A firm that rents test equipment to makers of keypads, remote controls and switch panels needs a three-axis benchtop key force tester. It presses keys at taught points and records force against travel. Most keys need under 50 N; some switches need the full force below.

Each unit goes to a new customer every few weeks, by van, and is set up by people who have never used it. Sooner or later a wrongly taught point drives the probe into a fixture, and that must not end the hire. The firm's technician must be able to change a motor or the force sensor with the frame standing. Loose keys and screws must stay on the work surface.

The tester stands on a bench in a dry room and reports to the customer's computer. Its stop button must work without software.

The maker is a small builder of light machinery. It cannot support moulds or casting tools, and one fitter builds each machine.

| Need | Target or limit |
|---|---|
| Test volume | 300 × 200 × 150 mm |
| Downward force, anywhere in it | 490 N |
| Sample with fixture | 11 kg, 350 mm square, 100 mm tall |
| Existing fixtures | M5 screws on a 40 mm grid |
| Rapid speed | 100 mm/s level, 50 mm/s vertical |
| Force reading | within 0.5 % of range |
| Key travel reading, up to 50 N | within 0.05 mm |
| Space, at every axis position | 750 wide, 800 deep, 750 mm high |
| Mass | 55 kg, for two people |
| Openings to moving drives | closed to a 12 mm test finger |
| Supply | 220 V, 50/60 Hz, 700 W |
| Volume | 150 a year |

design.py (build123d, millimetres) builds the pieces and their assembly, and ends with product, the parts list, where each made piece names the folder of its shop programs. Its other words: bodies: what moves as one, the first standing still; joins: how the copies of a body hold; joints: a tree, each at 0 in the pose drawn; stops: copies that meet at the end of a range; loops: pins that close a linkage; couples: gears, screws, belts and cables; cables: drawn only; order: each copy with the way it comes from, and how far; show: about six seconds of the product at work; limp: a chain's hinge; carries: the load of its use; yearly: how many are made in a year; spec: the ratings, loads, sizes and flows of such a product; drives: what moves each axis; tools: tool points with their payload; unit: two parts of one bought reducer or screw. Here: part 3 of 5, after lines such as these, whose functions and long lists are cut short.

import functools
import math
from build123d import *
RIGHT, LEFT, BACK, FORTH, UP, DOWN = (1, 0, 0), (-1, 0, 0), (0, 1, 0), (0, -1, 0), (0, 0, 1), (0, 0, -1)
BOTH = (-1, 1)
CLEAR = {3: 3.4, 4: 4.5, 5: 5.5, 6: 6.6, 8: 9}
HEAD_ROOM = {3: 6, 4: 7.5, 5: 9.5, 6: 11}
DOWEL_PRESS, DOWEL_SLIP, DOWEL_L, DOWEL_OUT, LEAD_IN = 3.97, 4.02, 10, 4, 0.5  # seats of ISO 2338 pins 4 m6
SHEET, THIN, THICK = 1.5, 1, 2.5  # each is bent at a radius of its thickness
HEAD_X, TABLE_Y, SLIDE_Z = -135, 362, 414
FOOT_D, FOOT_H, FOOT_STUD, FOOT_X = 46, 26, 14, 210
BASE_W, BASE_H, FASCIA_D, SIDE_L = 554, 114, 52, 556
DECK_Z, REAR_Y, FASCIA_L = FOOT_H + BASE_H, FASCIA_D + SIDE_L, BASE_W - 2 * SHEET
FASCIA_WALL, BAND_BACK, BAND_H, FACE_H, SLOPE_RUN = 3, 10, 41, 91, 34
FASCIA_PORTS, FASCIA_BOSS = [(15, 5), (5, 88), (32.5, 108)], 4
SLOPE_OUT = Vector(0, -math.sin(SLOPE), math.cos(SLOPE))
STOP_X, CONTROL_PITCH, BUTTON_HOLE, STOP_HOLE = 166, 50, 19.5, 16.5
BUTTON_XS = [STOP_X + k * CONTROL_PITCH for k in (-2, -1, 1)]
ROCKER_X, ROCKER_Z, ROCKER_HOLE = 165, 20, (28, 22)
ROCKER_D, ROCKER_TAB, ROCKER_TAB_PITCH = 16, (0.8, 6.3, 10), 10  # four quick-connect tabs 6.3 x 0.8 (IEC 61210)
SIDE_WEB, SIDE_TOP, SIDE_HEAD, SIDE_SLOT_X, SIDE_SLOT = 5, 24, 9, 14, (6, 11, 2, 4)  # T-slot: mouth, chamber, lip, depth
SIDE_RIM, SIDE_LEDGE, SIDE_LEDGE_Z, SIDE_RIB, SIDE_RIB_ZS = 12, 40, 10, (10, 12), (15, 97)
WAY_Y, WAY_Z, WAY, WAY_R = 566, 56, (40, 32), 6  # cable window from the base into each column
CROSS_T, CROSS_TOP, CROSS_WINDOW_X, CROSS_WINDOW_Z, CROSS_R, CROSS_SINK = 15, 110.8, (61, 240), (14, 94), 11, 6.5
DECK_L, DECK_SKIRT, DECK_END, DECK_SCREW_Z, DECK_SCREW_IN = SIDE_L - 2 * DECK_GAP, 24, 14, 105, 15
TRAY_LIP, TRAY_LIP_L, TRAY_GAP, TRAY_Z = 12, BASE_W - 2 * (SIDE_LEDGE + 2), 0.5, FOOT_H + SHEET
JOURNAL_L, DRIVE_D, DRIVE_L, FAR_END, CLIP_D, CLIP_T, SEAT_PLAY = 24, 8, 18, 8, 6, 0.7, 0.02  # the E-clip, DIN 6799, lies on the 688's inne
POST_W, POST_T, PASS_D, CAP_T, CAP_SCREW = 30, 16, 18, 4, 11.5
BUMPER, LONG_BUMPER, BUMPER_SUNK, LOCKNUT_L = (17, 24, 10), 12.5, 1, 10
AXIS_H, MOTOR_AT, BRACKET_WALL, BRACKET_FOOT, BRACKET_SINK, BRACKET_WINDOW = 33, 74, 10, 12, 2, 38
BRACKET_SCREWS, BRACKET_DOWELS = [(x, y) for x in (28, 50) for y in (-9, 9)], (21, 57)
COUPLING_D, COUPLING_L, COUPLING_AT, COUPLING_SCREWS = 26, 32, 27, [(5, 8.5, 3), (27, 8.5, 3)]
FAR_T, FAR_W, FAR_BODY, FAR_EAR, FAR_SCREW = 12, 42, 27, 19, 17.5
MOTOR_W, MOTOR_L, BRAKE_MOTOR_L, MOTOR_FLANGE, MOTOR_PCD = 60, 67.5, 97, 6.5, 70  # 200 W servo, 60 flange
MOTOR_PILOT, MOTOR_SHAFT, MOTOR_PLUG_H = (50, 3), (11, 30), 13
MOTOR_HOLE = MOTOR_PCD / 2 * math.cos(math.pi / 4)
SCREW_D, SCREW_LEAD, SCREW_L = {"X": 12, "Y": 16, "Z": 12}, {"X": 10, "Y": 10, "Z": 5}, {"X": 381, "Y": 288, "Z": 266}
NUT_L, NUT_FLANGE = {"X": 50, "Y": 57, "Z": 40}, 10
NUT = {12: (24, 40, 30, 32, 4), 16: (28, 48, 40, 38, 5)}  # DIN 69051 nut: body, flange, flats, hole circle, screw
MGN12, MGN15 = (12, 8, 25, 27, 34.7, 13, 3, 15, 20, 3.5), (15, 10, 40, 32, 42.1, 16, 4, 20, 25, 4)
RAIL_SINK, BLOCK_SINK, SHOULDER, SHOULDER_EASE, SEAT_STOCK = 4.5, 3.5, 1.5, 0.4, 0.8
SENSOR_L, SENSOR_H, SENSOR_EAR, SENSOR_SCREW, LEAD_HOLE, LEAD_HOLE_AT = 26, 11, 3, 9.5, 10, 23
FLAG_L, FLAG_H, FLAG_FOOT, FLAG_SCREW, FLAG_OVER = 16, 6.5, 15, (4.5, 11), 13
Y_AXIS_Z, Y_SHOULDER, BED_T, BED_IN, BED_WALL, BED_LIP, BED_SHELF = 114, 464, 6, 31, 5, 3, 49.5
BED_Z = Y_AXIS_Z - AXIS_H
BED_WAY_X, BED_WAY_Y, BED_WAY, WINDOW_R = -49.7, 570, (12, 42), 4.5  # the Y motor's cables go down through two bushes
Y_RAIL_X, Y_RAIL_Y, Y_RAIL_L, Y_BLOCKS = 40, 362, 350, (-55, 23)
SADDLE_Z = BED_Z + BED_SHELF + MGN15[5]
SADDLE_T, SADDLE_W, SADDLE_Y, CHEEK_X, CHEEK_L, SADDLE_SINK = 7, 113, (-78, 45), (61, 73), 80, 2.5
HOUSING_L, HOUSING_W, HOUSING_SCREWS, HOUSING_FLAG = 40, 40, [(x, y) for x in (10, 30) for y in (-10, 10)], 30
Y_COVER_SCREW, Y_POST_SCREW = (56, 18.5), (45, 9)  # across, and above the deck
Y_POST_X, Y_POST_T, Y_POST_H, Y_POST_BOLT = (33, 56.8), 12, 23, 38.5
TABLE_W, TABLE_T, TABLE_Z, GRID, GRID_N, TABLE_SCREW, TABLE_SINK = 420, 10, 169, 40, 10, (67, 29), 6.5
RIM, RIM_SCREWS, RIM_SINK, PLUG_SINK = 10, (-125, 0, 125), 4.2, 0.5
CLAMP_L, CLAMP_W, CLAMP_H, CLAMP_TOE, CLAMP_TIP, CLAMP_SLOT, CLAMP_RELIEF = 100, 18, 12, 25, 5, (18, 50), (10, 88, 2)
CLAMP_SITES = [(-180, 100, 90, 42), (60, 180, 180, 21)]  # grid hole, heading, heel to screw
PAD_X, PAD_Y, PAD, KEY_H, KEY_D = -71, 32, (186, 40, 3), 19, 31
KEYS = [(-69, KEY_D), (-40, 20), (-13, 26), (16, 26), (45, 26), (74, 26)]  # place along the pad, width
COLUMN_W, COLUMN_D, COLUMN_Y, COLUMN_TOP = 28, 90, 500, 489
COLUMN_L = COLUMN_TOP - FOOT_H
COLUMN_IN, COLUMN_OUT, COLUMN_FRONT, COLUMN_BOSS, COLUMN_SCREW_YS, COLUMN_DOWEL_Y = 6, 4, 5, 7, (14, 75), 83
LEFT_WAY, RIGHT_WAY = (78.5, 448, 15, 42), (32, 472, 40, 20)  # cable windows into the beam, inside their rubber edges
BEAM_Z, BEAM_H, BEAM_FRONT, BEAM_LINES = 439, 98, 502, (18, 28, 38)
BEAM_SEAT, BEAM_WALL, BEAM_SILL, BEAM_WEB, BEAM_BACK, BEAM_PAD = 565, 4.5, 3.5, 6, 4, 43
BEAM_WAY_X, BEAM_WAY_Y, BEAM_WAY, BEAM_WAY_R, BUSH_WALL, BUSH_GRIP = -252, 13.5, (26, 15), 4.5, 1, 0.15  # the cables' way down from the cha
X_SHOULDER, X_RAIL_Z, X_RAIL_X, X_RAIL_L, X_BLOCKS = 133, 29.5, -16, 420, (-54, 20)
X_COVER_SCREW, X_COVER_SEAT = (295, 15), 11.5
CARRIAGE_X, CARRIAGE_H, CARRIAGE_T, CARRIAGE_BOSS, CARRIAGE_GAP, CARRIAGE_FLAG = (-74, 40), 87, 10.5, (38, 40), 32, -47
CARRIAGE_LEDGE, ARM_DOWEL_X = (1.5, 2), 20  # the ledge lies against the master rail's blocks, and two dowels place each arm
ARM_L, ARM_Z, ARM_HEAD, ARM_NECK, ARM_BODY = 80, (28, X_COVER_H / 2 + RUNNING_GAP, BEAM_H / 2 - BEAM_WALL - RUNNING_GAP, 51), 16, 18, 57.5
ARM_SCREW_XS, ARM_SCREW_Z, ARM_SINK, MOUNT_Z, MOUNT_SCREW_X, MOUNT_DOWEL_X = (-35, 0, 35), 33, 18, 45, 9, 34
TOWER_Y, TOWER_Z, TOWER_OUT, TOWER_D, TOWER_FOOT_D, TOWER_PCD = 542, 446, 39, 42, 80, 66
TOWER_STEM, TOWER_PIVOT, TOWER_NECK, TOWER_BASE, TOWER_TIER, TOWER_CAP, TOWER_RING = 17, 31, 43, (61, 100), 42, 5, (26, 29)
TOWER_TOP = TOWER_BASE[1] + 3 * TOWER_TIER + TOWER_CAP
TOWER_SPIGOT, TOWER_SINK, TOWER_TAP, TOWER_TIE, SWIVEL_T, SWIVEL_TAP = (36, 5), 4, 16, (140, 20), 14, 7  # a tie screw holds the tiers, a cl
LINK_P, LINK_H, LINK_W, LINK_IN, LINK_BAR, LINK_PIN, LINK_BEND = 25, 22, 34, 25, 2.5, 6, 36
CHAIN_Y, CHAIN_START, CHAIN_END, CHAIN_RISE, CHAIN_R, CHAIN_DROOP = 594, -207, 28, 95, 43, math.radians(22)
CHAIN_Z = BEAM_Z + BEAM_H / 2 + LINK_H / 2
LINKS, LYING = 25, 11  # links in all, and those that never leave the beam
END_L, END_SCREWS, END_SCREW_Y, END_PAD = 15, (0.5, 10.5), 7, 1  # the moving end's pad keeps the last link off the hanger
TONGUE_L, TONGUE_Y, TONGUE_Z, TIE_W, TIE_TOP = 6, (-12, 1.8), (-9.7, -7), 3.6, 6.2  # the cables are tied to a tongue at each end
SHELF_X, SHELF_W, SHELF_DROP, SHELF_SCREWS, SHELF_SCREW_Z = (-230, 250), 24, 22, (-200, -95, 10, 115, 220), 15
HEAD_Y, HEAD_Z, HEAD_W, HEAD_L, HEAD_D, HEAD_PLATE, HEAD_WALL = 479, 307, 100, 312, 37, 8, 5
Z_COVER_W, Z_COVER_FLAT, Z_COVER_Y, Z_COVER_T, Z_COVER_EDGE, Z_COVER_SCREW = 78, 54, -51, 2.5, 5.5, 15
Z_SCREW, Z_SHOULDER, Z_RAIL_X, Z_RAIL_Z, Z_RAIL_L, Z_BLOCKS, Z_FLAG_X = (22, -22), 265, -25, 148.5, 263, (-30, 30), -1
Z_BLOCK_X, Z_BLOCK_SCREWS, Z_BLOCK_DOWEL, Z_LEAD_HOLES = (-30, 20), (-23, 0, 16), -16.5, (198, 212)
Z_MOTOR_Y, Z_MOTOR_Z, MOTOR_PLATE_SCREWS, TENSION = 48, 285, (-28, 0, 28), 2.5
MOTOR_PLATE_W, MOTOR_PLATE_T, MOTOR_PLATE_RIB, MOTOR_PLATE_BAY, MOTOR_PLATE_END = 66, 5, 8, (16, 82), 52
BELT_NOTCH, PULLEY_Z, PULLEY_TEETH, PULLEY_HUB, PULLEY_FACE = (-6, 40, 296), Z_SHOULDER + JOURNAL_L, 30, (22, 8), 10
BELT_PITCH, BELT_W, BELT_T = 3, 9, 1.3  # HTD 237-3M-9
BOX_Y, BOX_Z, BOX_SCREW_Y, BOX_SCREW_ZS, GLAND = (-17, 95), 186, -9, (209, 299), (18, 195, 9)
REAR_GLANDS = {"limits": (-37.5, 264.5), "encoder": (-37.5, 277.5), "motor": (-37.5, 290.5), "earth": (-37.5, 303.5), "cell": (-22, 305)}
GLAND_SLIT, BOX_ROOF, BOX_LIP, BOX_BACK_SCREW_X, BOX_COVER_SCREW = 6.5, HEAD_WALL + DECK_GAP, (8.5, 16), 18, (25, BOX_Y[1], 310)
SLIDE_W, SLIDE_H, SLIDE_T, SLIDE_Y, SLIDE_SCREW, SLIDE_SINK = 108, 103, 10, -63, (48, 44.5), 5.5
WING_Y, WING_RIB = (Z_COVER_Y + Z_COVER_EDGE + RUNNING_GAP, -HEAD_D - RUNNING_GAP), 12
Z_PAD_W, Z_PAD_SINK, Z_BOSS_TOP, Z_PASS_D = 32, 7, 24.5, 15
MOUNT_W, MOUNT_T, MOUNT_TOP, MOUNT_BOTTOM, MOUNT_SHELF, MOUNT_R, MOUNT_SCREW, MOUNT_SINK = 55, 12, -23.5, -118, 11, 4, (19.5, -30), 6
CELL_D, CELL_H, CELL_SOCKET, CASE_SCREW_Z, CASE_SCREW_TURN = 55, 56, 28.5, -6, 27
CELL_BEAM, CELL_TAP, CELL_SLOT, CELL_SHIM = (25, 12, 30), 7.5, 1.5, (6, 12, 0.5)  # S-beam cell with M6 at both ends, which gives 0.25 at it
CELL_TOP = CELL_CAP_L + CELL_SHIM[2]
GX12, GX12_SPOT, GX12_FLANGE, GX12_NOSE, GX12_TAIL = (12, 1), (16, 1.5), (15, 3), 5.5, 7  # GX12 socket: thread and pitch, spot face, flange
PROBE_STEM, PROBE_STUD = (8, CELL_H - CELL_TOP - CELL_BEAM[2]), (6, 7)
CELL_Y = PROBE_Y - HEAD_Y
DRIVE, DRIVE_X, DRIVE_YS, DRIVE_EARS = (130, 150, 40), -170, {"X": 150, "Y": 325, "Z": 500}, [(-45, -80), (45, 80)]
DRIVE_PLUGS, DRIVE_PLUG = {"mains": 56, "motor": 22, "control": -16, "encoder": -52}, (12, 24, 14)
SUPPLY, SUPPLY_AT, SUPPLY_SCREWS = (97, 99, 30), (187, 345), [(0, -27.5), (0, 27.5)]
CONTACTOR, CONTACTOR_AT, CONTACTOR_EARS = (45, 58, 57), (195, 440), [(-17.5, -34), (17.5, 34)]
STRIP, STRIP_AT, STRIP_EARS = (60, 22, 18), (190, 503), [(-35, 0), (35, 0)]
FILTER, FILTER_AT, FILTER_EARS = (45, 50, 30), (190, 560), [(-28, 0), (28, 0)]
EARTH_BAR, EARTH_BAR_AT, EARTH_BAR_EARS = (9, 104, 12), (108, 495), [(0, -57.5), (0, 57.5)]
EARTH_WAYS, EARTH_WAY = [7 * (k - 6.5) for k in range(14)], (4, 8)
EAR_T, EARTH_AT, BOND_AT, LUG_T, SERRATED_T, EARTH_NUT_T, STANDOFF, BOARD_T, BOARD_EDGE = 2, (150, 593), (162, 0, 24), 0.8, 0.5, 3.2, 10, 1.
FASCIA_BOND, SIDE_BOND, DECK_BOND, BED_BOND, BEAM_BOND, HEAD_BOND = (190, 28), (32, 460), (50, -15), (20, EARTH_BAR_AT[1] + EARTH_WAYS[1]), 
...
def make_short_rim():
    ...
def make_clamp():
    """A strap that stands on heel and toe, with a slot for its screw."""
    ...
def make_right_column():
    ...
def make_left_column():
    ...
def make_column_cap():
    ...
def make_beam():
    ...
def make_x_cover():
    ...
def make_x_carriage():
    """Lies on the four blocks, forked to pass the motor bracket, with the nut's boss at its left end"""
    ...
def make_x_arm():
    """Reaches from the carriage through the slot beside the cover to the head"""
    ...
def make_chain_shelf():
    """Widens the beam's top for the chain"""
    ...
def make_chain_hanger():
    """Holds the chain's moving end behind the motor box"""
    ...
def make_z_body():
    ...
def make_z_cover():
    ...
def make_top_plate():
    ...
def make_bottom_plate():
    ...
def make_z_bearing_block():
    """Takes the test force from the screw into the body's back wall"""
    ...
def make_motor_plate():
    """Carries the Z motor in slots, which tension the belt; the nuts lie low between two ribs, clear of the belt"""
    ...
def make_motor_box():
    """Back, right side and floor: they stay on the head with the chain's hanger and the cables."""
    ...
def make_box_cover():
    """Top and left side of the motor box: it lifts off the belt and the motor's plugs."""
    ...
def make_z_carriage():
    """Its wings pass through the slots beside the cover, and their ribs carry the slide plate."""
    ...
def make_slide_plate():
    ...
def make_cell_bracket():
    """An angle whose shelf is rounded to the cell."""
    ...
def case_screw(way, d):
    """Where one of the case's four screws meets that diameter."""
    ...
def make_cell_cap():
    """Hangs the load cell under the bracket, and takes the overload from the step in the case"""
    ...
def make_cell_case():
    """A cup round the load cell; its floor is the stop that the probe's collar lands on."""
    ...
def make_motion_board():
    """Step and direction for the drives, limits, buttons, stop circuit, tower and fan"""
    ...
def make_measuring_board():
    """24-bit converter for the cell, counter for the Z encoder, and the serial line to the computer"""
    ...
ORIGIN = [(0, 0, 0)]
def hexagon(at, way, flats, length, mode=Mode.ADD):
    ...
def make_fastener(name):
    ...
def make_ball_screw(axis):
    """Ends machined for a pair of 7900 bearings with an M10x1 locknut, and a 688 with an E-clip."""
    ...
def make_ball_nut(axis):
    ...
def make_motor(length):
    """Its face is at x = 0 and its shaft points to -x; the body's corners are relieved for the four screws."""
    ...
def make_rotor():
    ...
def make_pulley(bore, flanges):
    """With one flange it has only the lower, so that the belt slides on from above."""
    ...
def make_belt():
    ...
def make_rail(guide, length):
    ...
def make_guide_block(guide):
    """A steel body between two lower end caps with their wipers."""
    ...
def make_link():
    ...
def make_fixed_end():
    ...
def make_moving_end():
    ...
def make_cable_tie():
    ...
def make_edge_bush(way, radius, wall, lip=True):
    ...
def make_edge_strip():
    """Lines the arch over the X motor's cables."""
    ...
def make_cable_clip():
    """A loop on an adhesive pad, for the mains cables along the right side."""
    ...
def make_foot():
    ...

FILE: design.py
def make_tower_foot():
    """A round flange with the swivel's rear half; x points away from the column."""
    with BuildPart() as foot:
        turned([(-COLUMN_OUT - 1, 5), (-COLUMN_OUT - 1, 6.8), (0, 6.8), (0, TOWER_FOOT_D / 2), (3, TOWER_FOOT_D / 2), (5, TOWER_FOOT_D / 2 - 9), (11, 19), (11, 5)])
        with BuildSketch(Plane.XZ):
            with Locations((TOWER_OUT, 0)):
                Circle(TOWER_PIVOT / 2 + 1.5)
            outline([(10, -19), (TOWER_OUT, -TOWER_PIVOT / 2 - 1.5), (TOWER_OUT, TOWER_PIVOT / 2 + 1.5), (10, 19)])
        extrude(amount=SWIVEL_T)
        counterbore([(TOWER_OUT, -SWIVEL_T, 0)], BACK, 5, SWIVEL_T, TOWER_SINK)
        drill([(0, -y, z) for y, z in TOWER_SCREWS], RIGHT, CLEAR[4], 3)
        drill([(3, -y, z) for y, z in TOWER_SCREWS], RIGHT, 8.5, 7)
    return foot.part


def make_tower_stem():
    """The swivel's front half with its ring groove, the stem and the lamp base."""
    r, (low, high) = TOWER_D / 2, TOWER_BASE
    with BuildPart() as stem:
        rod(ORIGIN, FORTH, TOWER_PIVOT, 7)
        with BuildSketch(Plane.XZ.offset(7)):
            Circle(TOWER_RING[1] / 2)
            Circle(TOWER_RING[0] / 2, mode=Mode.SUBTRACT)
            Rectangle(8, TOWER_PIVOT, mode=Mode.SUBTRACT)
        extrude(amount=-2, mode=Mode.SUBTRACT)
        turned([(0, 0), (TOWER_STEM / 2, 0), (TOWER_STEM / 2, TOWER_NECK), (9.3, TOWER_NECK), (9.3, low - 4), (12, low), (r - 4, low), (r - 1.5, low + 1.5), (r - 0.5, low + 5), (r, high), (0, high)], Axis.Z)
        Sphere(TOWER_STEM / 2)
        block(about(TOWER_D), (0, TOWER_D), about(TOWER_PIVOT + 8), Mode.SUBTRACT)
        drill(ORIGIN, FORTH, 5, SWIVEL_TAP)
        drill([(0, 0, high)], DOWN, TOWER_SPIGOT[0] + 0.2, TOWER_SPIGOT[1] + 0.5)
        drill([(0, 0, high)], DOWN, 3, TOWER_TAP)
    return stem.part


def make_tie_screw():
    """Comes with the signal tower and draws its tiers together"""
    with BuildPart() as screw:
        add(make_fastener(f"ISO7045 M3x{TOWER_TIE[0]}"))
    return screw.part


def make_tower_lens(top=False):
    """A ribbed lens with a plain band at its foot; the top one has a domed cap."""
    r = TOWER_D / 2
    ribs = [p for k in range(6) for p in ((r - 0.3, 8 + 6 * k), (r, 11 + 6 * k))]
    cap = [(r, TOWER_TIER + 2), (r - 2, TOWER_TIER + 3.5), (r / 2, TOWER_TIER + TOWER_CAP - 0.3), (0, TOWER_TIER + TOWER_CAP)] if top else [(0, TOWER_TIER)]
    with BuildPart() as lens:
        turned([(0, 0), (r, 0), (r, 5), *ribs, (r, TOWER_TIER), *cap], Axis.Z)
        rod(ORIGIN, DOWN, *TOWER_SPIGOT)
        drill([(0, 0, -TOWER_SPIGOT[1])], UP, CLEAR[3], TOWER_SPIGOT[1] + TOWER_TIER + TOWER_CAP)
        if top:
            drill([(0, 0, TOWER_TIER + TOWER_CAP)], DOWN, HEAD_ROOM[3], TOWER_SINK)
        else:
            drill([(0, 0, TOWER_TIER)], DOWN, TOWER_SPIGOT[0] + 0.2, TOWER_SPIGOT[1] + 0.5)
    return lens.part


def make_button():
    """19 mm vandal-proof push button."""
    with BuildPart() as button:
        turned([(0, 2), (6.8, 2), (6.8, 1), (7.2, 1), (7.2, 2), (8.5, 2), (11, 0.6), (11, 0), (9.5, 0), (9.5, -18), (8, -18), (8, -26), (0, -26)], Axis.Z)
    return button.part


def make_panel_nut(d, flats):
    with BuildPart() as nut:
        hexagon((0, 0, 0), DOWN, flats, 3)
        drill(ORIGIN, DOWN, d, 3)
    return nut.part


def make_stop_body():
    """16 mm emergency stop with two closed contacts."""
    with BuildPart() as body:
        turned([(0, 9), (10, 9), (10, 0), (8, 0), (8, -16), (7.5, -16), (7.5, -28), (0, -28)], Axis.Z)
    return body.part


def make_stop_knob():
    with BuildPart() as knob:
        with BuildSketch(Plane.XZ) as half:
            with BuildLine():
                Polyline((0, 21), (0, 9), (11, 9), (15, 13), (15, 18.5))
                TangentArc((0, 21), (15, 18.5), tangent=(1, 0))
            make_face()
            fillet(half.vertices().group_by(Axis.X)[-1], 1.5)
        revolve(axis=Axis.Z)
    return knob.part


def make_stop_disc():
    with BuildPart() as disc:
        rod(ORIGIN, UP, 38, 0.5)
        drill(ORIGIN, UP, STOP_HOLE, 0.5)
    return disc.part


def make_rocker_body():
    """KCD4 two-pole switch, which snaps into its cut-out on two sprung barbs."""
    w, h = ROCKER_HOLE[0] - 0.2, ROCKER_HOLE[1] - 0.2
    with BuildPart() as body:
        with BuildSketch():
            RectangleRounded(31, 25.5, 1)
        extrude(amount=2)
        with BuildSketch():
            RectangleRounded(w, h, 2)
        extrude(amount=-ROCKER_D)
        for s in BOTH:
            block((s * (w / 2 - 2.2), s * (w / 2 - 1)), about(h + 1), (-13, 0), Mode.SUBTRACT)
            with BuildSketch(Plane.XZ):
                outline([(s * (w / 2 - 0.5), -FASCIA_WALL), (s * (w / 2 + 0.6), -FASCIA_WALL), (s * (w / 2 - 0.5), -FASCIA_WALL - 6)])
            extrude(amount=3, both=True)
        with BuildSketch(Plane.XY.offset(-ROCKER_D)):
            with GridLocations(ROCKER_TAB_PITCH, ROCKER_TAB_PITCH, 2, 2):
                Rectangle(*ROCKER_TAB[:2])
        extrude(amount=-ROCKER_TAB[2])
        block(about(21.4), about(18.4), (0, 2), Mode.SUBTRACT)
    return body.part


def make_rocker():
    with BuildPart() as rocker:
        with BuildSketch(Plane.XZ):
            outline([(-10.5, 0), (10.5, 0), (10.5, 3), (0, 3.5), (-9.5, 7.5)])
        extrude(amount=9, both=True)
    return rocker.part


def make_load_cell():
    """An S-beam: two slots and a double bore leave its gauged webs."""
    width, t, height = CELL_BEAM
    with BuildPart() as cell:
        block(about(width), about(t), (-height, 0))
        for s in BOTH:
            end = -height / 2 + s * height / 2
            block((-s * width / 2, s * width / 4), about(t), (end - s * CELL_TAP, end - s * (CELL_TAP + CELL_SLOT)), Mode.SUBTRACT)
            drill([(3 * s, -t / 2, -height / 2)], BACK, 9, t)
            drill([(0, 0, end)], (0, 0, -s), PROBE_STUD[0], CELL_TAP)
    return cell.part


def make_cell_socket():
    with BuildPart() as socket:
        rod([(-GX12_TAIL, 0, 0)], RIGHT, GX12[0], GX12_TAIL + GX12_FLANGE[1] + GX12_NOSE)
        rod(ORIGIN, RIGHT, *GX12_FLANGE)
    return socket.part


def make_cell_plug():
    """A knurled ring, a shell, and a cable clamp with two screws."""
    with BuildPart() as plug:
        turned([(0, 6), (0, 8), (1, 8.5), (9, 8.5), (10, 7.5), (13, 7.3), (13, 6.8), (13.6, 6.8), (13.6, 7.3), (18, 7), (22, 5), (22, 4), (27, 4), (27, 0), (GX12_NOSE, 0), (GX12_NOSE, 6)])
        with BuildSketch(Plane.YZ.offset(4)):
            with PolarLocations(8.6, 24, 7.5):
                Rectangle(0.8, 0.8, rotation=45)
        extrude(amount=6, mode=Mode.SUBTRACT)
        block((22.5, 26), about(4), about(15))
        rod([(24.25, -2, 5.7 * s) for s in BOTH], FORTH, 3.2, 1.4)
    return plug.part


def make_grommet(bore):
    r = GLAND[2] / 2
    with BuildPart() as grommet:
        turned([(1.5, bore / 2), (1.5, r + 1), (0, r + 1.5), (0, r), (-SHEET, r), (-SHEET, r + 1.5), (-SHEET - 1.5, r + 1), (-SHEET - 1.5, bore / 2)])
    return grommet.part

def make_keypad():
    """The sample under test: a silicone pad with a round key and five square ones."""
    with BuildPart() as pad:
        block(about(PAD[0]), about(PAD[1]), (0, PAD[2]))
        cone([(KEYS[0][0], 0, PAD[2])], UP, KEY_D + 1, KEY_D - 1, KEY_H - PAD[2])
        with BuildSketch(Plane.XY.offset(PAD[2])):
            for x, width in KEYS[1:]:
                patch(about(width, x), about(24), 3)
        extrude(amount=KEY_H - PAD[2], taper=3)
        fillet(pad.edges().group_by(Axis.Z)[-1], 1.5)
    return pad.part


def eared(size, ears):
    """A case with a mounting ear at each of its holes."""
    block(about(size[0]), about(size[1]), (0, size[2]))
    for x, y in ears:
        block(about(12, x), about(12, y), (0, EAR_T))
    drill([(x, y, 0) for x, y in ears], UP, CLEAR[4], EAR_T)


def make_servo_drive():
    """Lies on its side, with its four plugs toward the middle of the base."""
    with BuildPart() as drive:
        eared(DRIVE, DRIVE_EARS)
        for k in range(8):
            block(about(5, 9 * k - 56), about(DRIVE[1]), (DRIVE[2] - 10, DRIVE[2]), Mode.SUBTRACT)
        for y in DRIVE_PLUGS.values():
            block((DRIVE[0] / 2, DRIVE[0] / 2 + DRIVE_PLUG[0]), about(DRIVE_PLUG[1], y), about(DRIVE_PLUG[2], DRIVE[2] / 2))
    return drive.part


def make_supply():
    with BuildPart() as supply:
        block(about(SUPPLY[0]), about(SUPPLY[1]), (0, SUPPLY[2]))
        block(about(SUPPLY[0] - 20), (SUPPLY[1] / 2 - 14, SUPPLY[1] / 2), (18, SUPPLY[2]), Mode.SUBTRACT)
        drill([(x, y, 0) for x, y in SUPPLY_SCREWS], UP, 3, 6)
    return supply.part


def make_contactor():
    with BuildPart() as contactor:
        eared(CONTACTOR, CONTACTOR_EARS)
        for s in BOTH:
            block(about(CONTACTOR[0]), (s * 15, s * CONTACTOR[1] / 2), (40, CONTACTOR[2]), Mode.SUBTRACT)
    return contactor.part


def make_strip():
    with BuildPart() as strip:
        eared(STRIP, STRIP_EARS)
        for k in range(6):
            block(about(8, 10 * k - 25), about(STRIP[1]), (12, STRIP[2]), Mode.SUBTRACT)
    return strip.part


def make_earth_bar():
    """A brass bar with a hole and a clamping screw for each lead."""
    width, _, height = EARTH_BAR
    with BuildPart() as bar:
        eared(EARTH_BAR, EARTH_BAR_EARS)
        drill([(0, y, height) for y in EARTH_WAYS], DOWN, *EARTH_WAY)
        rod([(width / 2, y, height - EARTH_WAY[1] / 2) for y in EARTH_WAYS], RIGHT, 5, 3)
    return bar.part


def make_filter():
    with BuildPart() as case:
        eared(FILTER, FILTER_EARS)
        fillet(case.edges().group_by(Axis.Z)[-1], 3)
    return case.part


def panel_socket(face, body, depth, screw, mouth):
    """A flange outside the panel (z over 0), its body behind it, and the mouth that takes the plug."""
    with BuildPart() as socket:
        with BuildSketch():
            RectangleRounded(*face, 3)
        extrude(amount=2)
        with BuildSketch():
            RectangleRounded(body[0] - 0.4, body[1] - 0.4, 2)
        extrude(amount=-depth)
        window((0, 0, 2), RIGHT, DOWN, mouth, 2, depth * 0.7)
        drill([(s * screw, 0, 0) for s in BOTH], UP, CLEAR[3], 2)
    return socket.part


def make_inlet():
    return panel_socket((44, 36), INLET_HOLE, 24, INLET_SCREW, (24, 16))


def make_data_socket():
    """DE-9, behind the panel: its flange, its shell through the panel, its rear shell and two threaded bushes."""
    ears = [(s * DATA_SCREW, 0, 0) for s in BOTH]
    with BuildPart() as socket:
        with BuildSketch():
            RectangleRounded(30.8, 12.5, 1)
        extrude(amount=-0.8)
        for width, height, length in ((16.3, 7.9, 6.2), (19.3, 10.7, -DATA_DEPTH)):
            with BuildSketch() as shell:
                Trapezoid(width, height, 80)
                fillet(shell.vertices(), 2.5)
            extrude(amount=length)
        rod(ears, DOWN, 5, JACK_TAP)
        drill(ears, DOWN, JACK_THREAD[0], JACK_TAP)
        drill([(1.385 * k, 1.42 * (1 if k % 2 else -1), 6.2) for k in range(-4, 5)], DOWN, 1.1, 5)
    return socket.part


def make_jack_post():
    with BuildPart() as post:
        hexagon((0, 0, 0), UP, *JACK_HEAD)
        rod(ORIGIN, DOWN, JACK_THREAD[0], JACK_L)
        drill([(0, 0, JACK_HEAD[1])], DOWN, JACK_THREAD[0], JACK_TAP)
    return post.part


def make_jog_socket():
    with BuildPart() as socket:
        turned([(0, -4), (6, -4), (6, 7), (7.8, 7), (7.8, 2), (9.5, 2), (9.5, 0), (8, 0), (8, -10), (0, -10)], Axis.Z)
    return socket.part


def make_fan():
    width, depth = FAN
    with BuildPart() as fan:
        with BuildSketch():
            RectangleRounded(width, width, 4)
            Circle(width / 2 - 1.5, mode=Mode.SUBTRACT)
            with GridLocations(2 * FAN_SCREW, 2 * FAN_SCREW, 2, 2):
                Circle(CLEAR[4] / 2, mode=Mode.SUBTRACT)
        extrude(amount=depth)
        rod([(0, 0, 1)], UP, 26, depth - 2)
        with Locations((0, 0, depth / 2)), PolarLocations(21, 7):
            Box(17, 11, 1, rotation=(45, 0, 0))
    return fan.part


def make_earth_lug():
    with BuildPart() as lug:
        rod(ORIGIN, UP, 9, LUG_T)
        block((0, 10), about(4), (0, LUG_T))
        rod([(8, 0, 2)], RIGHT, 3.8, 8)
        drill(ORIGIN, UP, 4.3, LUG_T)
    return lug.part


def make_serrated_washer():
    with BuildPart() as washer:
        with BuildSketch():
            Circle(4)
            Circle(4.3 / 2, mode=Mode.SUBTRACT)
            with PolarLocations(4, 11):
                Rectangle(2, 0.5, mode=Mode.SUBTRACT)
        extrude(amount=SERRATED_T)
    return washer.part


# Where the groups stand
BASE, TRAY = Pos(0, 0, FOOT_H), Pos(0, 0, TRAY_Z)
CROSSES = [Pos(0, FASCIA_D, FOOT_H), Pos(0, REAR_Y, FOOT_H) * Rot(0, 0, 180)]
REAR = Pos(0, REAR_Y + CROSS_T, FOOT_H)
SIDES, COLUMNS = ({s: Pos(s * BASE_W / 2, y, FOOT_H) for s in BOTH} for y in (FASCIA_D, COLUMN_Y))
SIDE_NAMES = {-1: "Left side-1", 1: "Right side-1"}
BEAM, SHELF = Pos(0, BEAM_SEAT, BEAM_Z), Pos(0, COLUMN_Y + COLUMN_D, BEAM_Z + BEAM_H / 2)
CARRIAGE = BEAM * Pos(HEAD_X, -MGN12[5], 0)
ARMS = [Pos(HEAD_X, HEAD_Y + HEAD_WALL, BEAM_Z) * Rot(0, a, 0) for a in (0, 180)]
HEAD, SLIDE = Pos(HEAD_X, HEAD_Y, HEAD_Z), Pos(HEAD_X, HEAD_Y, SLIDE_Z)
CELL = SLIDE * Pos(0, CELL_Y, MOUNT_BOTTOM)
CELL_PORT = CELL * Pos(CELL_D / 2 - GX12_SPOT[1], 0, -CELL_SOCKET)
HANGER = HEAD * Pos(HANGER_X, BOX_Y[1], HANGER_Z)
SADDLE, TABLE = Pos(0, TABLE_Y, SADDLE_Z), Pos(0, TABLE_Y, TABLE_Z)
TOWER_FOOT = Pos(-BASE_W / 2 - COLUMN_W, TOWER_Y, TOWER_Z) * Rot(0, 0, 180)
TOWER = Pos(-BASE_W / 2 - COLUMN_W - TOWER_OUT, TOWER_Y, TOWER_Z)
CONTROLS = {x: BASE * frame(on_slope(x), RIGHT, SLOPE_OUT) for x in (*BUTTON_XS, STOP_X)}
ROCKER = BASE * frame((ROCKER_X, BAND_BACK, ROCKER_Z), RIGHT, FORTH)
CLAMPS = [TABLE * Pos(x, y, TABLE_T) * Rot(0, 0, heading) * Pos(-heel, 0, 0) for x, y, heading, heel in CLAMP_SITES]
DECKS = dict(zip(["Inner deck-1", "Outer deck-1", "Inner deck-2", "Outer deck-2"], [Pos(x, REAR_Y - DECK_L / 2, DECK_Z) for x, _ in DECK_RESTS]))
# Each earthed piece has a lug for one lead, under a nut on a stud or under a screw; the bar's lug lies over the nut that holds the incoming earth.
EARTH_STUDS = {"Floor tray-1": TRAY * Pos(*EARTH_AT), "Rear panel-1": REAR * frame(BOND_AT, UP, FORTH),
               **{name: DECKS[name] * frame((SHEET - (b - a) / 2, *DECK_BOND), BACK, RIGHT) for name, (a, b) in zip(DECKS, 2 * DECK_SPANS)}}
EARTH_NUTS = {**EARTH_STUDS, "Earth bar-1": TRAY * frame((*EARTH_AT, SERRATED_T + LUG_T + EARTH_NUT_T), LEFT, UP), "Fascia-1": BASE * Pos(*FASCIA_BOND, FASCIA_WALL)}
EARTH_SCREWS = {**{name: SIDES[s] * frame((-s * SIDE_BOND[0], SIDE_BOND[1], SIDE_LEDGE_Z), FORTH, UP) for s, name in SIDE_NAMES.items()},
                "Y bed-1": frame((*BED_BOND, BED_Z - BED_T), RIGHT, DOWN), "Beam-1": BEAM * frame((BEAM_BOND[0], 0, BEAM_BOND[1]), RIGHT, FORTH)}
EARTHS = {**EARTH_NUTS, **EARTH_SCREWS, "Z body-1": HEAD * frame((HEAD_BOND[0], HEAD_WALL, HEAD_BOND[1]), UP, BACK)}
Y_ENDS = [Pos(0, FASCIA_D, DECK_Z), Pos(0, REAR_Y, DECK_Z) * Rot(0, 0, 180)]
POSTS = [Pos(s * Y_POST_BOLT, y, BED_Z + BED_SHELF) * Rot(0, 0, 180 * (s < 0)) for y in Y_POST_YS for s in BOTH]

AXES = {"X": frame((X_SHOULDER, BEAM_SEAT - AXIS_H, BEAM_Z), RIGHT, FORTH), "Y": frame((0, Y_SHOULDER, Y_AXIS_Z), BACK, UP), "Z": HEAD * frame((*Z_SCREW, Z_SHOULDER), UP, FORTH)}
NUTS = {"X": AXES["X"] * Pos(HEAD_X + CARRIAGE_X[0] - X_SHOULDER, 0, 0), "Y": AXES["Y"] * Pos(TABLE_Y + SADDLE_Y[0] - Y_SHOULDER, 0, 0), "Z": SLIDE * frame((*Z_SCREW, -SLIDE_H / 2), UP, FORTH)}
MOTORS = {"X": AXES["X"] * frame((MOTOR_AT, 0, 0), RIGHT, BACK), "Y": AXES["Y"] * Pos(MOTOR_AT, 0, 0), "Z": HEAD * frame((0, Z_MOTOR_Y, Z_MOTOR_Z), DOWN, LEFT)}
PULLEYS = [HEAD * Pos(*Z_SCREW, PULLEY_Z), HEAD * Pos(0, Z_MOTOR_Y, PULLEY_Z)]
RAILS = {"X": [BEAM * frame((X_RAIL_X, 0, s * X_RAIL_Z), RIGHT, FORTH) for s in BOTH], "Y": [frame((s * Y_RAIL_X, Y_RAIL_Y, BED_Z + BED_SHELF), BACK, UP) for s in BOTH], "Z": [HEAD * frame((Z_RAIL_X, 0, Z_RAIL_Z), UP, FORTH)]}
GUIDES = {"X": (MGN12, X_RAIL_L), "Y": (MGN15, Y_RAIL_L), "Z": (MGN15, Z_RAIL_L)}
RUNNERS = {axis: [rail * Pos(along + u, 0, 0) for rail in RAILS[axis] for u in blocks]
           for axis, along, blocks in (("X", HEAD_X - X_RAIL_X, X_BLOCKS), ("Y", TABLE_Y - Y_RAIL_Y, Y_BLOCKS), ("Z", SLIDE_Z - HEAD_Z - Z_RAIL_Z, Z_BLOCKS))}
SWITCHES = {"X": [BEAM * frame((x, 0, 0), RIGHT, FORTH) for x in X_SENSORS], "Y": [frame((0, y, BED_Z), BACK, UP) for y in Y_SENSORS], "Z": [HEAD * frame((Z_FLAG_X, 0, z), UP, FORTH) for z in Z_SENSORS]}
FLAGS = {"X": CARRIAGE * frame((CARRIAGE_FLAG, 0, 0), RIGHT, BACK), "Y": NUTS["Y"] * frame((HOUSING_FLAG, 0, FLAG_OVER - AXIS_H), RIGHT, DOWN), "Z": SLIDE * frame((Z_FLAG_X, -FLAG_OVER, 0), DOWN, BACK)}
FAR_BUMPERS = {a: AXES[a] * Pos(FAR_SEAT[a] - BUMPER_SUNK, 0, 0) for a in AXES}
CARRIER, MOVER = {"X": "frame", "Y": "frame", "Z": "head"}, {"X": "head", "Y": "table", "Z": "slide"}


def on_axis(axis, x, way=RIGHT):
    """A place on a ball screw, with z along it."""
    return AXES[axis] * facing([(x, 0, 0)], way)[0]


def chain_track(run, middle):
    """The chain's pin line: along the beam to x = middle, round the loop, and up a gentle droop into its upper run."""
    turn = math.pi - CHAIN_DROOP
    wide = (CHAIN_RISE - CHAIN_R * (1 - math.cos(turn))) / (1 - math.cos(CHAIN_DROOP))
    a = min(max(run, 0) / CHAIN_R, turn)
    b = min(max(run - CHAIN_R * turn, 0) / wide, CHAIN_DROOP)
    upper = max(run - CHAIN_R * turn - wide * CHAIN_DROOP, 0)
    return (middle + min(run, 0) + CHAIN_R * math.sin(a) + wide * (math.sin(turn + b) - math.sin(turn)) - upper,
            CHAIN_Z + CHAIN_R * (1 - math.cos(a)) + wide * (math.cos(turn) - math.cos(turn + b)))


def chain_pose(moved=0):
    """Each pin, and each link's heading, with the head moved so far along X."""
    middle = 0
    for _ in range(12):
        run, pins = CHAIN_START - middle, [(CHAIN_START, CHAIN_Z)]
        for _ in range(LINKS):
            for _ in range(5):
                run += LINK_P - math.dist(pins[-1], chain_track(run, middle))
            pins.append(chain_track(run, middle))
        middle += (HEAD_X + moved + CHAIN_END - pins[-1][0]) / 2
    return pins, [round(math.degrees(math.atan2(abs(b[1] - a[1]), b[0] - a[0])), 4) for a, b in zip(pins, pins[1:])]


PINS, HEADINGS = chain_pose()
CHAIN = [Pos(x, CHAIN_Y, z) * Rot(0, -a, 0) for (x, z), a in zip(PINS, HEADINGS + [180])]
LINK_BODIES = ["frame" if k < LYING else f"link {k + 1}" for k in range(LINKS)]


def heads(places, points, way):
    """Screws that bear at the points of each place and go in along way."""
    return [place * head for place in (places if isinstance(places, list) else [places]) for head in facing(points, back(way))]


def axis_fastenings(axis):
    (guide, length), d, fixed, moving = GUIDES[axis], SCREW_D[axis], CARRIER[axis], MOVER[axis]
    grip, runner = {"X": (CARRIAGE_T - BLOCK_SINK, "M3x10"), "Y": (SADDLE_T - SADDLE_SINK, "M3x8"), "Z": (-MGN15[5] - WING_Y[0] - Z_PAD_SINK, "M3x25")}[axis]
    uses = {
        "rails": (f"ISO4762 M3x{guide[1]}", fixed, heads(RAILS[axis], [(x, 0, guide[1] - RAIL_SINK) for x in rail_holes(guide, length)], DOWN)),
        "blocks": (f"ISO4762 {runner}", moving, heads(RUNNERS[axis], [(x, y, guide[5] + grip) for x, y in block_holes(guide, [0], [0])], DOWN)),
        "cap": ("ISO4762 M3x10", fixed, heads(AXES[axis], square(CAP_SCREW, -CAP_T), RIGHT)),
        "nut": (f"ISO4762 M{NUT[d][4]}x20", moving, heads(NUTS[axis], nut_holes(d, -NUT_FLANGE), RIGHT)),
        "switches": ("ISO7380 M3x8", fixed, heads(SWITCHES[axis], [(x, 0, SENSOR_EAR) for x in sensor_holes([0])], DOWN)),
        "flag": ("ISO7380 M3x6", moving, heads(FLAGS[axis], [(s * FLAG_SCREW[0], FLAG_SCREW[1], THIN) for s in BOTH], DOWN))}
    if axis != "Z":
        uses |= {
            "bracket dowels": ("ISO2338 4x10", fixed, heads(AXES[axis], [(x, 0, -AXIS_H - DOWEL_L / 2) for x in BRACKET_DOWELS], DOWN)),
            "bracket": ("ISO4762 M4x16", fixed, heads(AXES[axis], [(x, y, BRACKET_FOOT - BRACKET_SINK - AXIS_H) for x, y in BRACKET_SCREWS], DOWN)),
            "support": ("ISO4762 M4x25", fixed, heads(AXES[axis], [(FAR_SEAT[axis] - FAR_T / 2, s * FAR_SCREW, FAR_EAR - AXIS_H) for s in BOTH], DOWN)),
            "coupling": ("ISO4762 M3x10", f"{axis} screw", heads(AXES[axis] * Pos(COUPLING_AT, 0, 0), COUPLING_SCREWS, DOWN)),
            "motor": ("ISO4762 M4x16", fixed, heads(MOTORS[axis], square(MOTOR_HOLE, MOTOR_FLANGE), LEFT))}
    return {f"{axis} {use}": value for use, value in uses.items()}


# Every screw, nut and dowel by what it holds: its standard, the body that carries it, and its places.
# Screws and nuts of the rails, blocks, bearings, motors, couplings and pulleys go in with medium threadlocker.
# The grid plugs bear on nothing and come out for fixtures, so they have a nylon patch on the thread instead.
FASTENINGS = {
    "frame": ("ISO4762 M6x20", "frame", heads(CROSSES, [(x, CROSS_SINK - CROSS_T, z) for x, z in FRAME_SCREWS], BACK)),
    **{f"{name} dowels": ("ISO2338 4x10", "frame", heads(CROSSES, [(x, DOWEL_L - DOWEL_OUT, z) for x, z in points], BACK)) for name, points in FRAME_DOWELS.items()},
    "fascia": ("ISO7380 M4x10", "frame", heads(BASE, FASCIA_SCREWS, UP)),
    "fascia caps": ("ISO7045 M4x10", "frame", [p for s in BOTH for p in heads(BASE, [(s * BASE_W / 2, y, z) for y, z in FASCIA_PORTS], (-s, 0, 0))]),
    "deck pins": ("ISO2338 4x10", "frame", heads(CROSSES[0], [(x, DOWEL_OUT - DOWEL_L, z) for x, z in DECK_SCREWS], FORTH)),
    "deck rests": ("ISO2338 4x10", "frame", heads(CROSSES[1], [(x, DOWEL_OUT - DOWEL_L, z) for x, z in DECK_RESTS], FORTH)),
    "deck nuts": ("CLINCH M3", "frame", heads(REAR, [(x, -CROSS_T - SHEET, z) for x, z in DECK_SCREWS], BACK)),
    "decks": ("ISO7380 M3x20", "frame", heads(REAR, [(x, SHEET, z) for x, z in DECK_SCREWS], FORTH)),
    "rear panel": ("ISO7380 M4x8", "frame", heads(REAR, [(x, SHEET, z) for x, z in PANEL_SCREWS], FORTH)),
    "inlet nuts": ("CLINCH M3", "frame", heads(REAR, INLET_SCREWS, BACK)),
    "inlet": ("ISO7380 M3x6", "frame", heads(REAR, sunk(INLET_SCREWS, BACK, SHEET + 2), FORTH)),
    "fan": ("ISO7380 M4x20", "frame", heads(REAR, sunk(FAN_SCREWS, BACK, SHEET), FORTH)),
    "fan nuts": ("ISO4032 M4", "frame", heads(REAR, sunk(FAN_SCREWS, FORTH, FAN[1]), BACK)),
    "tray": ("ISO7380 M4x8", "frame", heads(BASE, TRAY_SCREWS, UP)),
    "tray nuts": ("CLINCH M4", "frame", heads(BASE, TRAY_NUTS, UP)),
    "electrics": ("ISO7380 M4x6", "frame", heads(TRAY, sunk(TRAY_NUTS, UP, EAR_T), DOWN)),
    "board posts": ("STANDOFF M3x10", "frame", heads(BASE, BOARD_POSTS, DOWN)),
    "boards": ("ISO7380 M3x6", "frame", heads(BASE, sunk(BOARD_POSTS, UP, STANDOFF + BOARD_T), DOWN)),
    "supply": ("ISO7380 M3x6", "frame", heads(BASE, on_tray(SUPPLY_AT, SUPPLY_SCREWS), UP)),
    **{f"{name} stud": ("STUD M4x12", "frame", heads(place, [(0, 0, -SHEET)], DOWN)) for name, place in EARTH_STUDS.items()},
    "fascia stud": ("ISO7380 M4x8", "frame", heads(EARTHS["Fascia-1"], [(0, 0, -FASCIA_WALL)], UP)),
    **{f"{name} earth": (standard, body, heads(EARTHS[name], [(0, 0, SERRATED_T + LUG_T)], DOWN))
       for standard, body, names in (("ISO4032 M4", "frame", EARTH_NUTS), ("ISO7380 M4x8", "frame", EARTH_SCREWS), ("ISO7380 M4x6", "head", ["Z body-1"])) for name in names},
    **axis_fastenings("Y"),
    "nut housing": ("ISO4762 M5x16", "table", heads(SADDLE, [(v, SADDLE_Y[0] + u, SADDLE_T - SADDLE_SINK) for u, v in HOUSING_SCREWS], DOWN)),
    "cover posts": ("ISO4762 M4x30", "frame", heads(POSTS, [(0, 0, Y_POST_H)], DOWN)),
    "Y cover": ("ISO7045 M3x8", "frame", heads(Y_ENDS, [(s * Y_COVER_SCREW[0], -SHEET, Y_COVER_SCREW[1]) for s in BOTH], BACK)),
    "Y end plates": ("ISO7045 M4x10", "frame", heads(Y_ENDS, [(s * Y_POST_SCREW[0], -SHEET, Y_POST_SCREW[1]) for s in BOTH], BACK)),
    "table": ("ISO4762 M6x16", "table", heads(TABLE, [(x, y, TABLE_T - TABLE_SINK) for x, y in TABLE_SCREWS], DOWN)),
    "rims": ("ISO4762 M4x12", "table", heads(TABLE, [(x, y, TABLE_T + RIM - RIM_SINK) for x, y in RIM_HOLES], DOWN)),
    "grid plugs": ("ISO4026 M5x6", "table", heads(TABLE, [(x, y, TABLE_T - PLUG_SINK) for x, y in GRID_PLUGS], DOWN)),
    "clamps": ("ISO4762 M5x25", "table", heads(TABLE, [(x, y, TABLE_T + CLAMP_H) for x, y, _, _ in CLAMP_SITES], DOWN)),
    "columns": ("ISO4762 M6x16", "frame", [p for s in BOTH for p in heads(COLUMNS[s], [(s * COLUMN_IN, y, z) for y, z in COLUMN_SCREWS], (-s, 0, 0))]),
    "column dowels": ("ISO2338 4x10", "frame", [p for s in BOTH for p in heads(COLUMNS[s], [(s * (DOWEL_OUT - DOWEL_L), y, z) for y, z in COLUMN_DOWELS], (-s, 0, 0))]),
    "beam": ("ISO4762 M6x16", "frame", [p for s in BOTH for p in heads(COLUMNS[s], [(s * COLUMN_IN, y, z) for y, z in BEAM_SCREWS], (-s, 0, 0))]),
    "beam dowels": ("ISO2338 4x10", "frame", [p for s in BOTH for p in heads(BEAM, [(s * (BASE_W / 2 + DOWEL_OUT - DOWEL_L), y, z) for y, z in BEAM_DOWELS], (-s, 0, 0))]),
    "column caps": ("ISO7380 M3x8", "frame", [p for s in BOTH for p in heads(COLUMNS[s], [(s * x, y, COLUMN_L + SHEET) for x, y in COLUMN_CAP_SCREWS], DOWN)]),
    "X cover": ("ISO7380 M3x16", "frame", heads(Pos(0, COLUMN_Y, BEAM_Z), [(a * X_COVER_SCREW[0], -X_COVER_SEAT, b * X_COVER_SCREW[1]) for a in BOTH for b in BOTH], BACK)),
    "tower": ("ISO7380 M4x8", "frame", heads(TOWER_FOOT, [(3, -y, z) for y, z in TOWER_SCREWS], LEFT)),
    "swivel": ("ISO4762 M5x16", "frame", heads(TOWER, [(0, SWIVEL_T - TOWER_SINK, 0)], FORTH)),
    "shelf": ("ISO7380 M3x6", "frame", heads(SHELF, [(x, SHEET, -SHELF_SCREW_Z) for x in SHELF_SCREWS], FORTH)),
    "shelf nuts": ("CLINCH M3", "frame", heads(CHAIN[0], [(-x, END_SCREW_Y, -LINK_H / 2 - SHEET) for x in END_SCREWS], UP)),
    "fixed end": ("ISO7380 M3x6", "frame", heads(CHAIN[0], [(-x, END_SCREW_Y, LINK_BAR - LINK_H / 2) for x in END_SCREWS], DOWN)),
    **axis_fastenings("X"),
    "arms": ("ISO4762 M4x30", "head", heads(ARMS, [(x, ARM_NECK + ARM_SINK, ARM_SCREW_Z) for x in ARM_SCREW_XS], BACK)),
    "arm dowels": ("ISO2338 4x10", "head", heads(ARMS, [(s * ARM_DOWEL_X, ARM_BODY + DOWEL_L - DOWEL_OUT, ARM_SCREW_Z) for s in BOTH], BACK)),
    "head dowels": ("ISO2338 4x10", "head", heads(ARMS[0], [(s * MOUNT_DOWEL_X, DOWEL_L - DOWEL_OUT, MOUNT_Z) for s in BOTH], BACK)),
    "head": ("ISO10642 M5x16", "head", heads(HEAD, [(s * MOUNT_SCREW_X, 0, z) for s in BOTH for z in MOUNT_ZS], BACK)),
    **axis_fastenings("Z"),
    "Z block dowel": ("ISO2338 4x10", "head", heads(HEAD, [(Z_SCREW[0] + Z_BLOCK_DOWEL, DOWEL_OUT - DOWEL_L, Z_SHOULDER + POST_T / 2)], FORTH)),
    "Z block": ("ISO4762 M4x12", "head", heads(HEAD, [(Z_SCREW[0] + x, HEAD_WALL, Z_SHOULDER + POST_T / 2) for x in Z_BLOCK_SCREWS], FORTH)),
    "motor plate": ("ISO4762 M4x12", "head", heads(HEAD, [(x, 0, Z_MOTOR_Z + MOTOR_PLATE_RIB / 2) for x in MOTOR_PLATE_SCREWS], BACK)),
    "Z motor": ("ISO4762 M4x16", "head", heads(MOTORS["Z"], square(MOTOR_HOLE, MOTOR_FLANGE), LEFT)),
    "Z motor washers": ("ISO7089 M4", "head", heads(MOTORS["Z"], square(MOTOR_HOLE, -MOTOR_PLATE_T), RIGHT)),
    "Z motor nuts": ("ISO4032 M4", "head", heads(MOTORS["Z"], square(MOTOR_HOLE, -MOTOR_PLATE_T - 0.8), RIGHT)),
    "screw pulley": ("ISO4026 M4x6", "Z screw", heads(PULLEYS[0], [(0, -5.5 - DRIVE_D / 2, PULLEY_HUB[1] / 2)], BACK)),
    "motor pulley": ("ISO4026 M4x6", "Z rotor", heads(PULLEYS[1], [(0, -5.5 - MOTOR_SHAFT[0] / 2, PULLEY_HUB[1] / 2)], BACK)),
    "top plate": ("ISO4762 M3x10", "head", heads(HEAD, [(x, y, HEAD_L + HEAD_PLATE - BLOCK_SINK) for x, y in HEAD_SCREWS], DOWN)),
    "bottom plate": ("ISO4762 M3x10", "head", heads(HEAD, [(x, y, BLOCK_SINK - HEAD_PLATE) for x, y in HEAD_SCREWS], UP)),
    "Z cover": ("ISO7380 M3x8", "head", heads(HEAD, [(s * Z_COVER_SCREW, Z_COVER_Y, z) for s in BOTH for z in (-HEAD_PLATE / 2, HEAD_L + HEAD_PLATE / 2)], BACK)),
    **{use: ("ISO7380 M3x6", "head", heads(HEAD, [(s * (HEAD_W / 2 + SHEET), BOX_SCREW_Y, z) for z in BOX_SCREW_ZS], (-s, 0, 0))) for s, use in zip(BOTH, ("box cover", "box"))},
    "box lip": ("ISO7380 M3x6", "head", heads(HEAD, sunk([BOX_COVER_SCREW], BACK, SHEET), FORTH)),
    "box back": ("ISO7380 M4x8", "head", heads(HEAD, BOX_BACK_SCREWS, FORTH)),
    "box nuts": ("CLINCH M3", "head", heads(HEAD, sunk([*HANGER_SCREWS, BOX_COVER_SCREW], FORTH, SHEET), BACK)),
    "hanger": ("ISO7380 M3x6", "head", heads(HEAD, sunk(HANGER_SCREWS, BACK, THICK), FORTH)),
    "hanger nuts": ("CLINCH M3", "head", heads(CHAIN[-1], [(x, END_SCREW_Y, LINK_H / 2 + END_PAD + THICK) for x in END_SCREWS], DOWN)),
    "moving end": ("ISO7380 M3x8", "head", heads(CHAIN[-1], [(x, END_SCREW_Y, LINK_H / 2 - LINK_BAR) for x in END_SCREWS], UP)),

    "slide plate": ("ISO4762 M5x16", "slide", heads(SLIDE, [(x, SLIDE_Y + SLIDE_SINK, z) for x, z in SLIDE_SCREWS], BACK)),
    "cell bracket": ("ISO4762 M6x16", "slide", heads(SLIDE, [(s * MOUNT_SCREW[0], SLIDE_Y - MOUNT_T + MOUNT_SINK, MOUNT_SCREW[1]) for s in BOTH], BACK)),
    "cell": ("ISO10642 M8x20", "slide", heads(CELL, [(0, 0, MOUNT_SHELF)], DOWN)),
    "cell stud": ("ROD M6x12", "slide", heads(CELL, [(0, 0, 6 - CELL_TOP)], DOWN)),
    "cell case": ("ISO10642 M3x8", "slide", [p for way in CASE_SCREW_WAYS for p in heads(CELL, [case_screw(way, CELL_D)], -way)]),
}
KINDS = {"ISO4762": "Socket screw", "ISO7380": "Button screw", "ISO7045": "Pan screw", "ISO10642": "Countersunk screw", "ISO4026": "Set screw", "ISO2338": "Dowel", "ISO4032": "Nut", "ISO7089": "Washer",
         "CLINCH": "Clinch nut", "STANDOFF": "Standoff", "STUD": "Earth stud", "ROD": "Stud"}


def fasteners(standard):
    return [place * make_fastener(standard) for name, _, places in FASTENINGS.values() if name == standard for place in places]


def copies_of(piece, places):
    return [place * piece for place in places]


if __name__ == "__main__":
    assembly = Compound(children=[
        BASE * make_fascia(),  # Fascia-1
        *copies_of(make_fascia_cap(), [BASE * frame((x, 0, 0), BACK, RIGHT) for x in (-BASE_W / 2, FASCIA_L / 2)]),  # Fascia cap
        SIDES[-1] * make_left_side(),  # Left side-1
        SIDES[1] * make_right_side(),  # Right side-1
        *copies_of(make_cross_member(), CROSSES),  # Cross member
        *copies_of(make_inner_deck(), list(DECKS.values())[::2]),  # Inner deck
        *copies_of(make_outer_deck(), list(DECKS.values())[1::2]),  # Outer deck
        BASE * make_floor_tray(),  # Floor tray-1
        REAR * make_rear_panel(),  # Rear panel-1
        *copies_of(make_foot(), [Pos(p) for p in FRONT_FEET + REAR_FEET]),  # Foot
        *copies_of(make_button(), [CONTROLS[x] for x in BUTTON_XS]),  # Button
        *copies_of(make_panel_nut(19, 22), [CONTROLS[x] * Pos(0, 0, -FASCIA_WALL) for x in BUTTON_XS]),  # Button nut
        CONTROLS[STOP_X] * make_stop_disc(),  # Stop disc-1
        CONTROLS[STOP_X] * Pos(0, 0, 0.5) * make_stop_body(),  # Stop switch-1
        CONTROLS[STOP_X] * Pos(0, 0, 0.5) * make_stop_knob(),  # Stop knob-1
        *copies_of(make_panel_nut(16, 19), [CONTROLS[STOP_X] * Pos(0, 0, -FASCIA_WALL), REAR * frame((JOG_X, 0, PANEL_Z), RIGHT, BACK)]),  # Panel nut
        ROCKER * make_rocker_body(),  # Mains switch-1
        ROCKER * make_rocker(),  # Rocker-1
        REAR * frame((INLET_X, SHEET, PANEL_Z), RIGHT, BACK) * make_inlet(),  # Mains inlet-1
        REAR * frame((DATA_X, 0, PANEL_Z), RIGHT, BACK) * make_data_socket(),  # Data socket-1
        *copies_of(make_jack_post(), heads(REAR, sunk(DATA_SCREWS, BACK, SHEET), FORTH)),  # Jack post
        REAR * frame((JOG_X, SHEET, PANEL_Z), RIGHT, BACK) * make_jog_socket(),  # Jog socket-1
        REAR * frame((FAN_X, 0, PANEL_Z), RIGHT, FORTH) * make_fan(),  # Fan-1
        *copies_of(make_servo_drive(), [TRAY * Pos(DRIVE_X, y) for y in DRIVE_YS.values()]),  # Servo drive
        TRAY * Pos(*SUPPLY_AT) * make_supply(),  # Power supply-1
        TRAY * Pos(*CONTACTOR_AT) * make_contactor(),  # Contactor-1
        TRAY * Pos(*STRIP_AT) * make_strip(),  # Terminal strip-1
        TRAY * Pos(*FILTER_AT) * make_filter(),  # Mains filter-1
        TRAY * Pos(*EARTH_BAR_AT) * make_earth_bar(),  # Earth bar-1
        *copies_of(make_serrated_washer(), EARTHS.values()),  # Serrated washer
        *copies_of(make_earth_lug(), [stud * Pos(0, 0, SERRATED_T) for stud in EARTHS.values()]),  # Earth lug
        *copies_of(make_edge_bush(WAY, WAY_R, SIDE_WEB), [SIDES[s] * frame((-s * SIDE_WEB, WAY_Y - FASCIA_D, WAY_Z), BACK, (-s, 0, 0)) for s in BOTH]),  # Side bush
        *copies_of(make_cable_clip(), [SIDES[1] * frame((-SIDE_WEB, y - FASCIA_D, CLIP_Z), BACK, LEFT) for y in CLIP_YS]),  # Cable clip
        BASE * Pos(*MOTION_AT, STANDOFF) * make_motion_board(),  # Motion board-1
        BASE * Pos(*MEASURING_AT, STANDOFF) * make_measuring_board(),  # Measuring board-1

        Pos(0, FASCIA_D, BED_Z) * make_y_bed(),  # Y bed-1
        *copies_of(make_edge_bush(BED_WAY, WINDOW_R, BED_T, lip=False), [Pos(BED_WAY_X, BED_WAY_Y, BED_Z + z) for z in (BED_SHELF, 0)]),  # Bed bush
        *copies_of(make_rail(*GUIDES["Y"]), RAILS["Y"]),  # Y rail
        SADDLE * make_saddle(),  # Saddle-1
        NUTS["Y"] * make_nut_housing(),  # Nut housing-1
        AXES["Y"] * make_ball_screw("Y"),  # Y ball screw-1
        NUTS["Y"] * Rot(90, 0, 0) * make_ball_nut("Y"),  # Y ball nut-1
        *copies_of(make_cover_post(), POSTS),  # Cover post
        Pos(0, FASCIA_D + SIDE_L / 2, DECK_Z) * make_y_cover(),  # Y cover-1
        *copies_of(make_y_end_plate(), [end * Rot(90, 0, 0) for end in Y_ENDS]),  # Y end plate
        TABLE * make_table(),  # Table-1
        *copies_of(make_long_rim(), [TABLE * Pos(s * RIM_AT, 0, TABLE_T) * Rot(0, 0, 90) for s in BOTH]),  # Long rim
        *copies_of(make_short_rim(), [TABLE * Pos(0, s * RIM_AT, TABLE_T) for s in BOTH]),  # Short rim
        *copies_of(make_clamp(), CLAMPS),  # Clamp
        TABLE * Pos(PAD_X, PAD_Y, TABLE_T) * make_keypad(),  # Keypad-1

        COLUMNS[-1] * make_left_column(),  # Left column-1
        COLUMNS[1] * make_right_column(),  # Right column-1
        COLUMNS[-1] * frame((0, LEFT_WAY[0], LEFT_WAY[1] - FOOT_H), BACK, RIGHT) * make_edge_bush(LEFT_WAY[2:], WINDOW_R, COLUMN_IN, lip=False),  # Column bush-1
        COLUMNS[1] * frame((0, RIGHT_WAY[0], RIGHT_WAY[1] - FOOT_H), BACK, RIGHT) * make_edge_strip(),  # Edge strip-1
        *copies_of(make_column_cap(), [COLUMNS[s] * Pos(0, COLUMN_D / 2, COLUMN_L) * Rot(0, 0, 180 * (s < 0)) for s in BOTH]),  # Column cap
        BEAM * make_beam(),  # Beam-1
        Pos(0, COLUMN_Y, BEAM_Z) * make_x_cover(),  # X cover-1
        *copies_of(make_rail(*GUIDES["X"]), RAILS["X"]),  # X rail
        *copies_of(make_guide_block(MGN12), RUNNERS["X"]),  # Small guide block
        CARRIAGE * make_x_carriage(),  # X carriage-1
        *copies_of(make_x_arm(), ARMS),  # X arm
        AXES["X"] * make_ball_screw("X"),  # X ball screw-1
        NUTS["X"] * make_ball_nut("X"),  # X ball nut-1
        TOWER_FOOT * make_tower_foot(),  # Tower foot-1
        TOWER * make_tower_stem(),  # Tower stem-1
        TOWER * Pos(0, 0, TOWER_BASE[1]) * make_tower_lens(),  # Green lamp-1
        TOWER * Pos(0, 0, TOWER_BASE[1] + TOWER_TIER) * make_tower_lens(),  # Amber lamp-1
        TOWER * Pos(0, 0, TOWER_BASE[1] + 2 * TOWER_TIER) * make_tower_lens(True),  # Red lamp-1
        TOWER * Pos(0, 0, TOWER_TOP - TOWER_SINK) * make_tie_screw(),  # Tie screw-1
        SHELF * make_chain_shelf(),  # Chain shelf-1
        CHAIN[0] * Pos(-LINK_P, 0, 0) * make_fixed_end(),  # Fixed chain end-1
        *copies_of(make_link(), CHAIN[:-1]),  # Chain link
        CHAIN[-1] * make_moving_end(),  # Moving chain end-1
        *copies_of(make_cable_tie(), [CHAIN[0] * Pos(-END_L - TONGUE_L / 2, 0, 0), CHAIN[-1] * Pos(END_L + TONGUE_L / 2, 0, 0) * Rot(0, 180, 0)]),  # Cable tie
        BEAM * Pos(BEAM_WAY_X, BEAM_WAY_Y, BEAM_H / 2) * make_edge_bush(BEAM_WAY, BEAM_WAY_R, BEAM_WALL),  # Edge bush-1

        HEAD * make_z_body(),  # Z body-1
        HEAD * Pos(0, 0, HEAD_L) * make_top_plate(),  # Top plate-1
        HEAD * make_bottom_plate(),  # Bottom plate-1
        HEAD * Pos(0, Z_COVER_Y, HEAD_L / 2) * make_z_cover(),  # Z cover-1
        RAILS["Z"][0] * make_rail(*GUIDES["Z"]),  # Z rail-1
        HEAD * Pos(*Z_SCREW, Z_SHOULDER) * make_z_bearing_block(),  # Z bearing block-1
        AXES["Z"] * make_ball_screw("Z"),  # Z ball screw-1
        NUTS["Z"] * make_ball_nut("Z"),  # Z ball nut-1
        HEAD * Pos(0, Z_MOTOR_Y, Z_MOTOR_Z) * make_motor_plate(),  # Motor plate-1
        MOTORS["Z"] * make_motor(BRAKE_MOTOR_L),  # Brake motor-1
        MOTORS["Z"] * Rot(-90, 0, 0) * make_rotor(),  # Brake motor rotor-1
        PULLEYS[0] * make_pulley(DRIVE_D, 1),  # Screw pulley-1
        PULLEYS[1] * make_pulley(MOTOR_SHAFT[0], 2),  # Motor pulley-1
        HEAD * Pos(0, 0, PULLEY_Z + PULLEY_HUB[1] + 1 + (PULLEY_FACE - BELT_W) / 2) * make_belt(),  # Belt-1
        HEAD * make_motor_box(),  # Motor box-1
        HEAD * make_box_cover(),  # Box cover-1
        HEAD * Pos(HEAD_W / 2 + SHEET, *GLAND[:2]) * make_grommet(CELL_CABLE_D),  # Cord grip-1
        *copies_of(make_grommet(POWER_D), [HEAD * frame((x, BOX_Y[1], z), BACK, UP) for x, z in REAR_GLANDS.values()]),  # Grommet
        HANGER * make_chain_hanger(),  # Chain hanger-1
        SLIDE * make_z_carriage(),  # Z carriage-1
        SLIDE * Pos(0, SLIDE_Y, 0) * make_slide_plate(),  # Slide plate-1
        CELL * make_cell_bracket(),  # Cell bracket-1
        CELL * make_cell_cap(),  # Cell cap-1
        CELL * make_cell_case(),  # Cell case-1
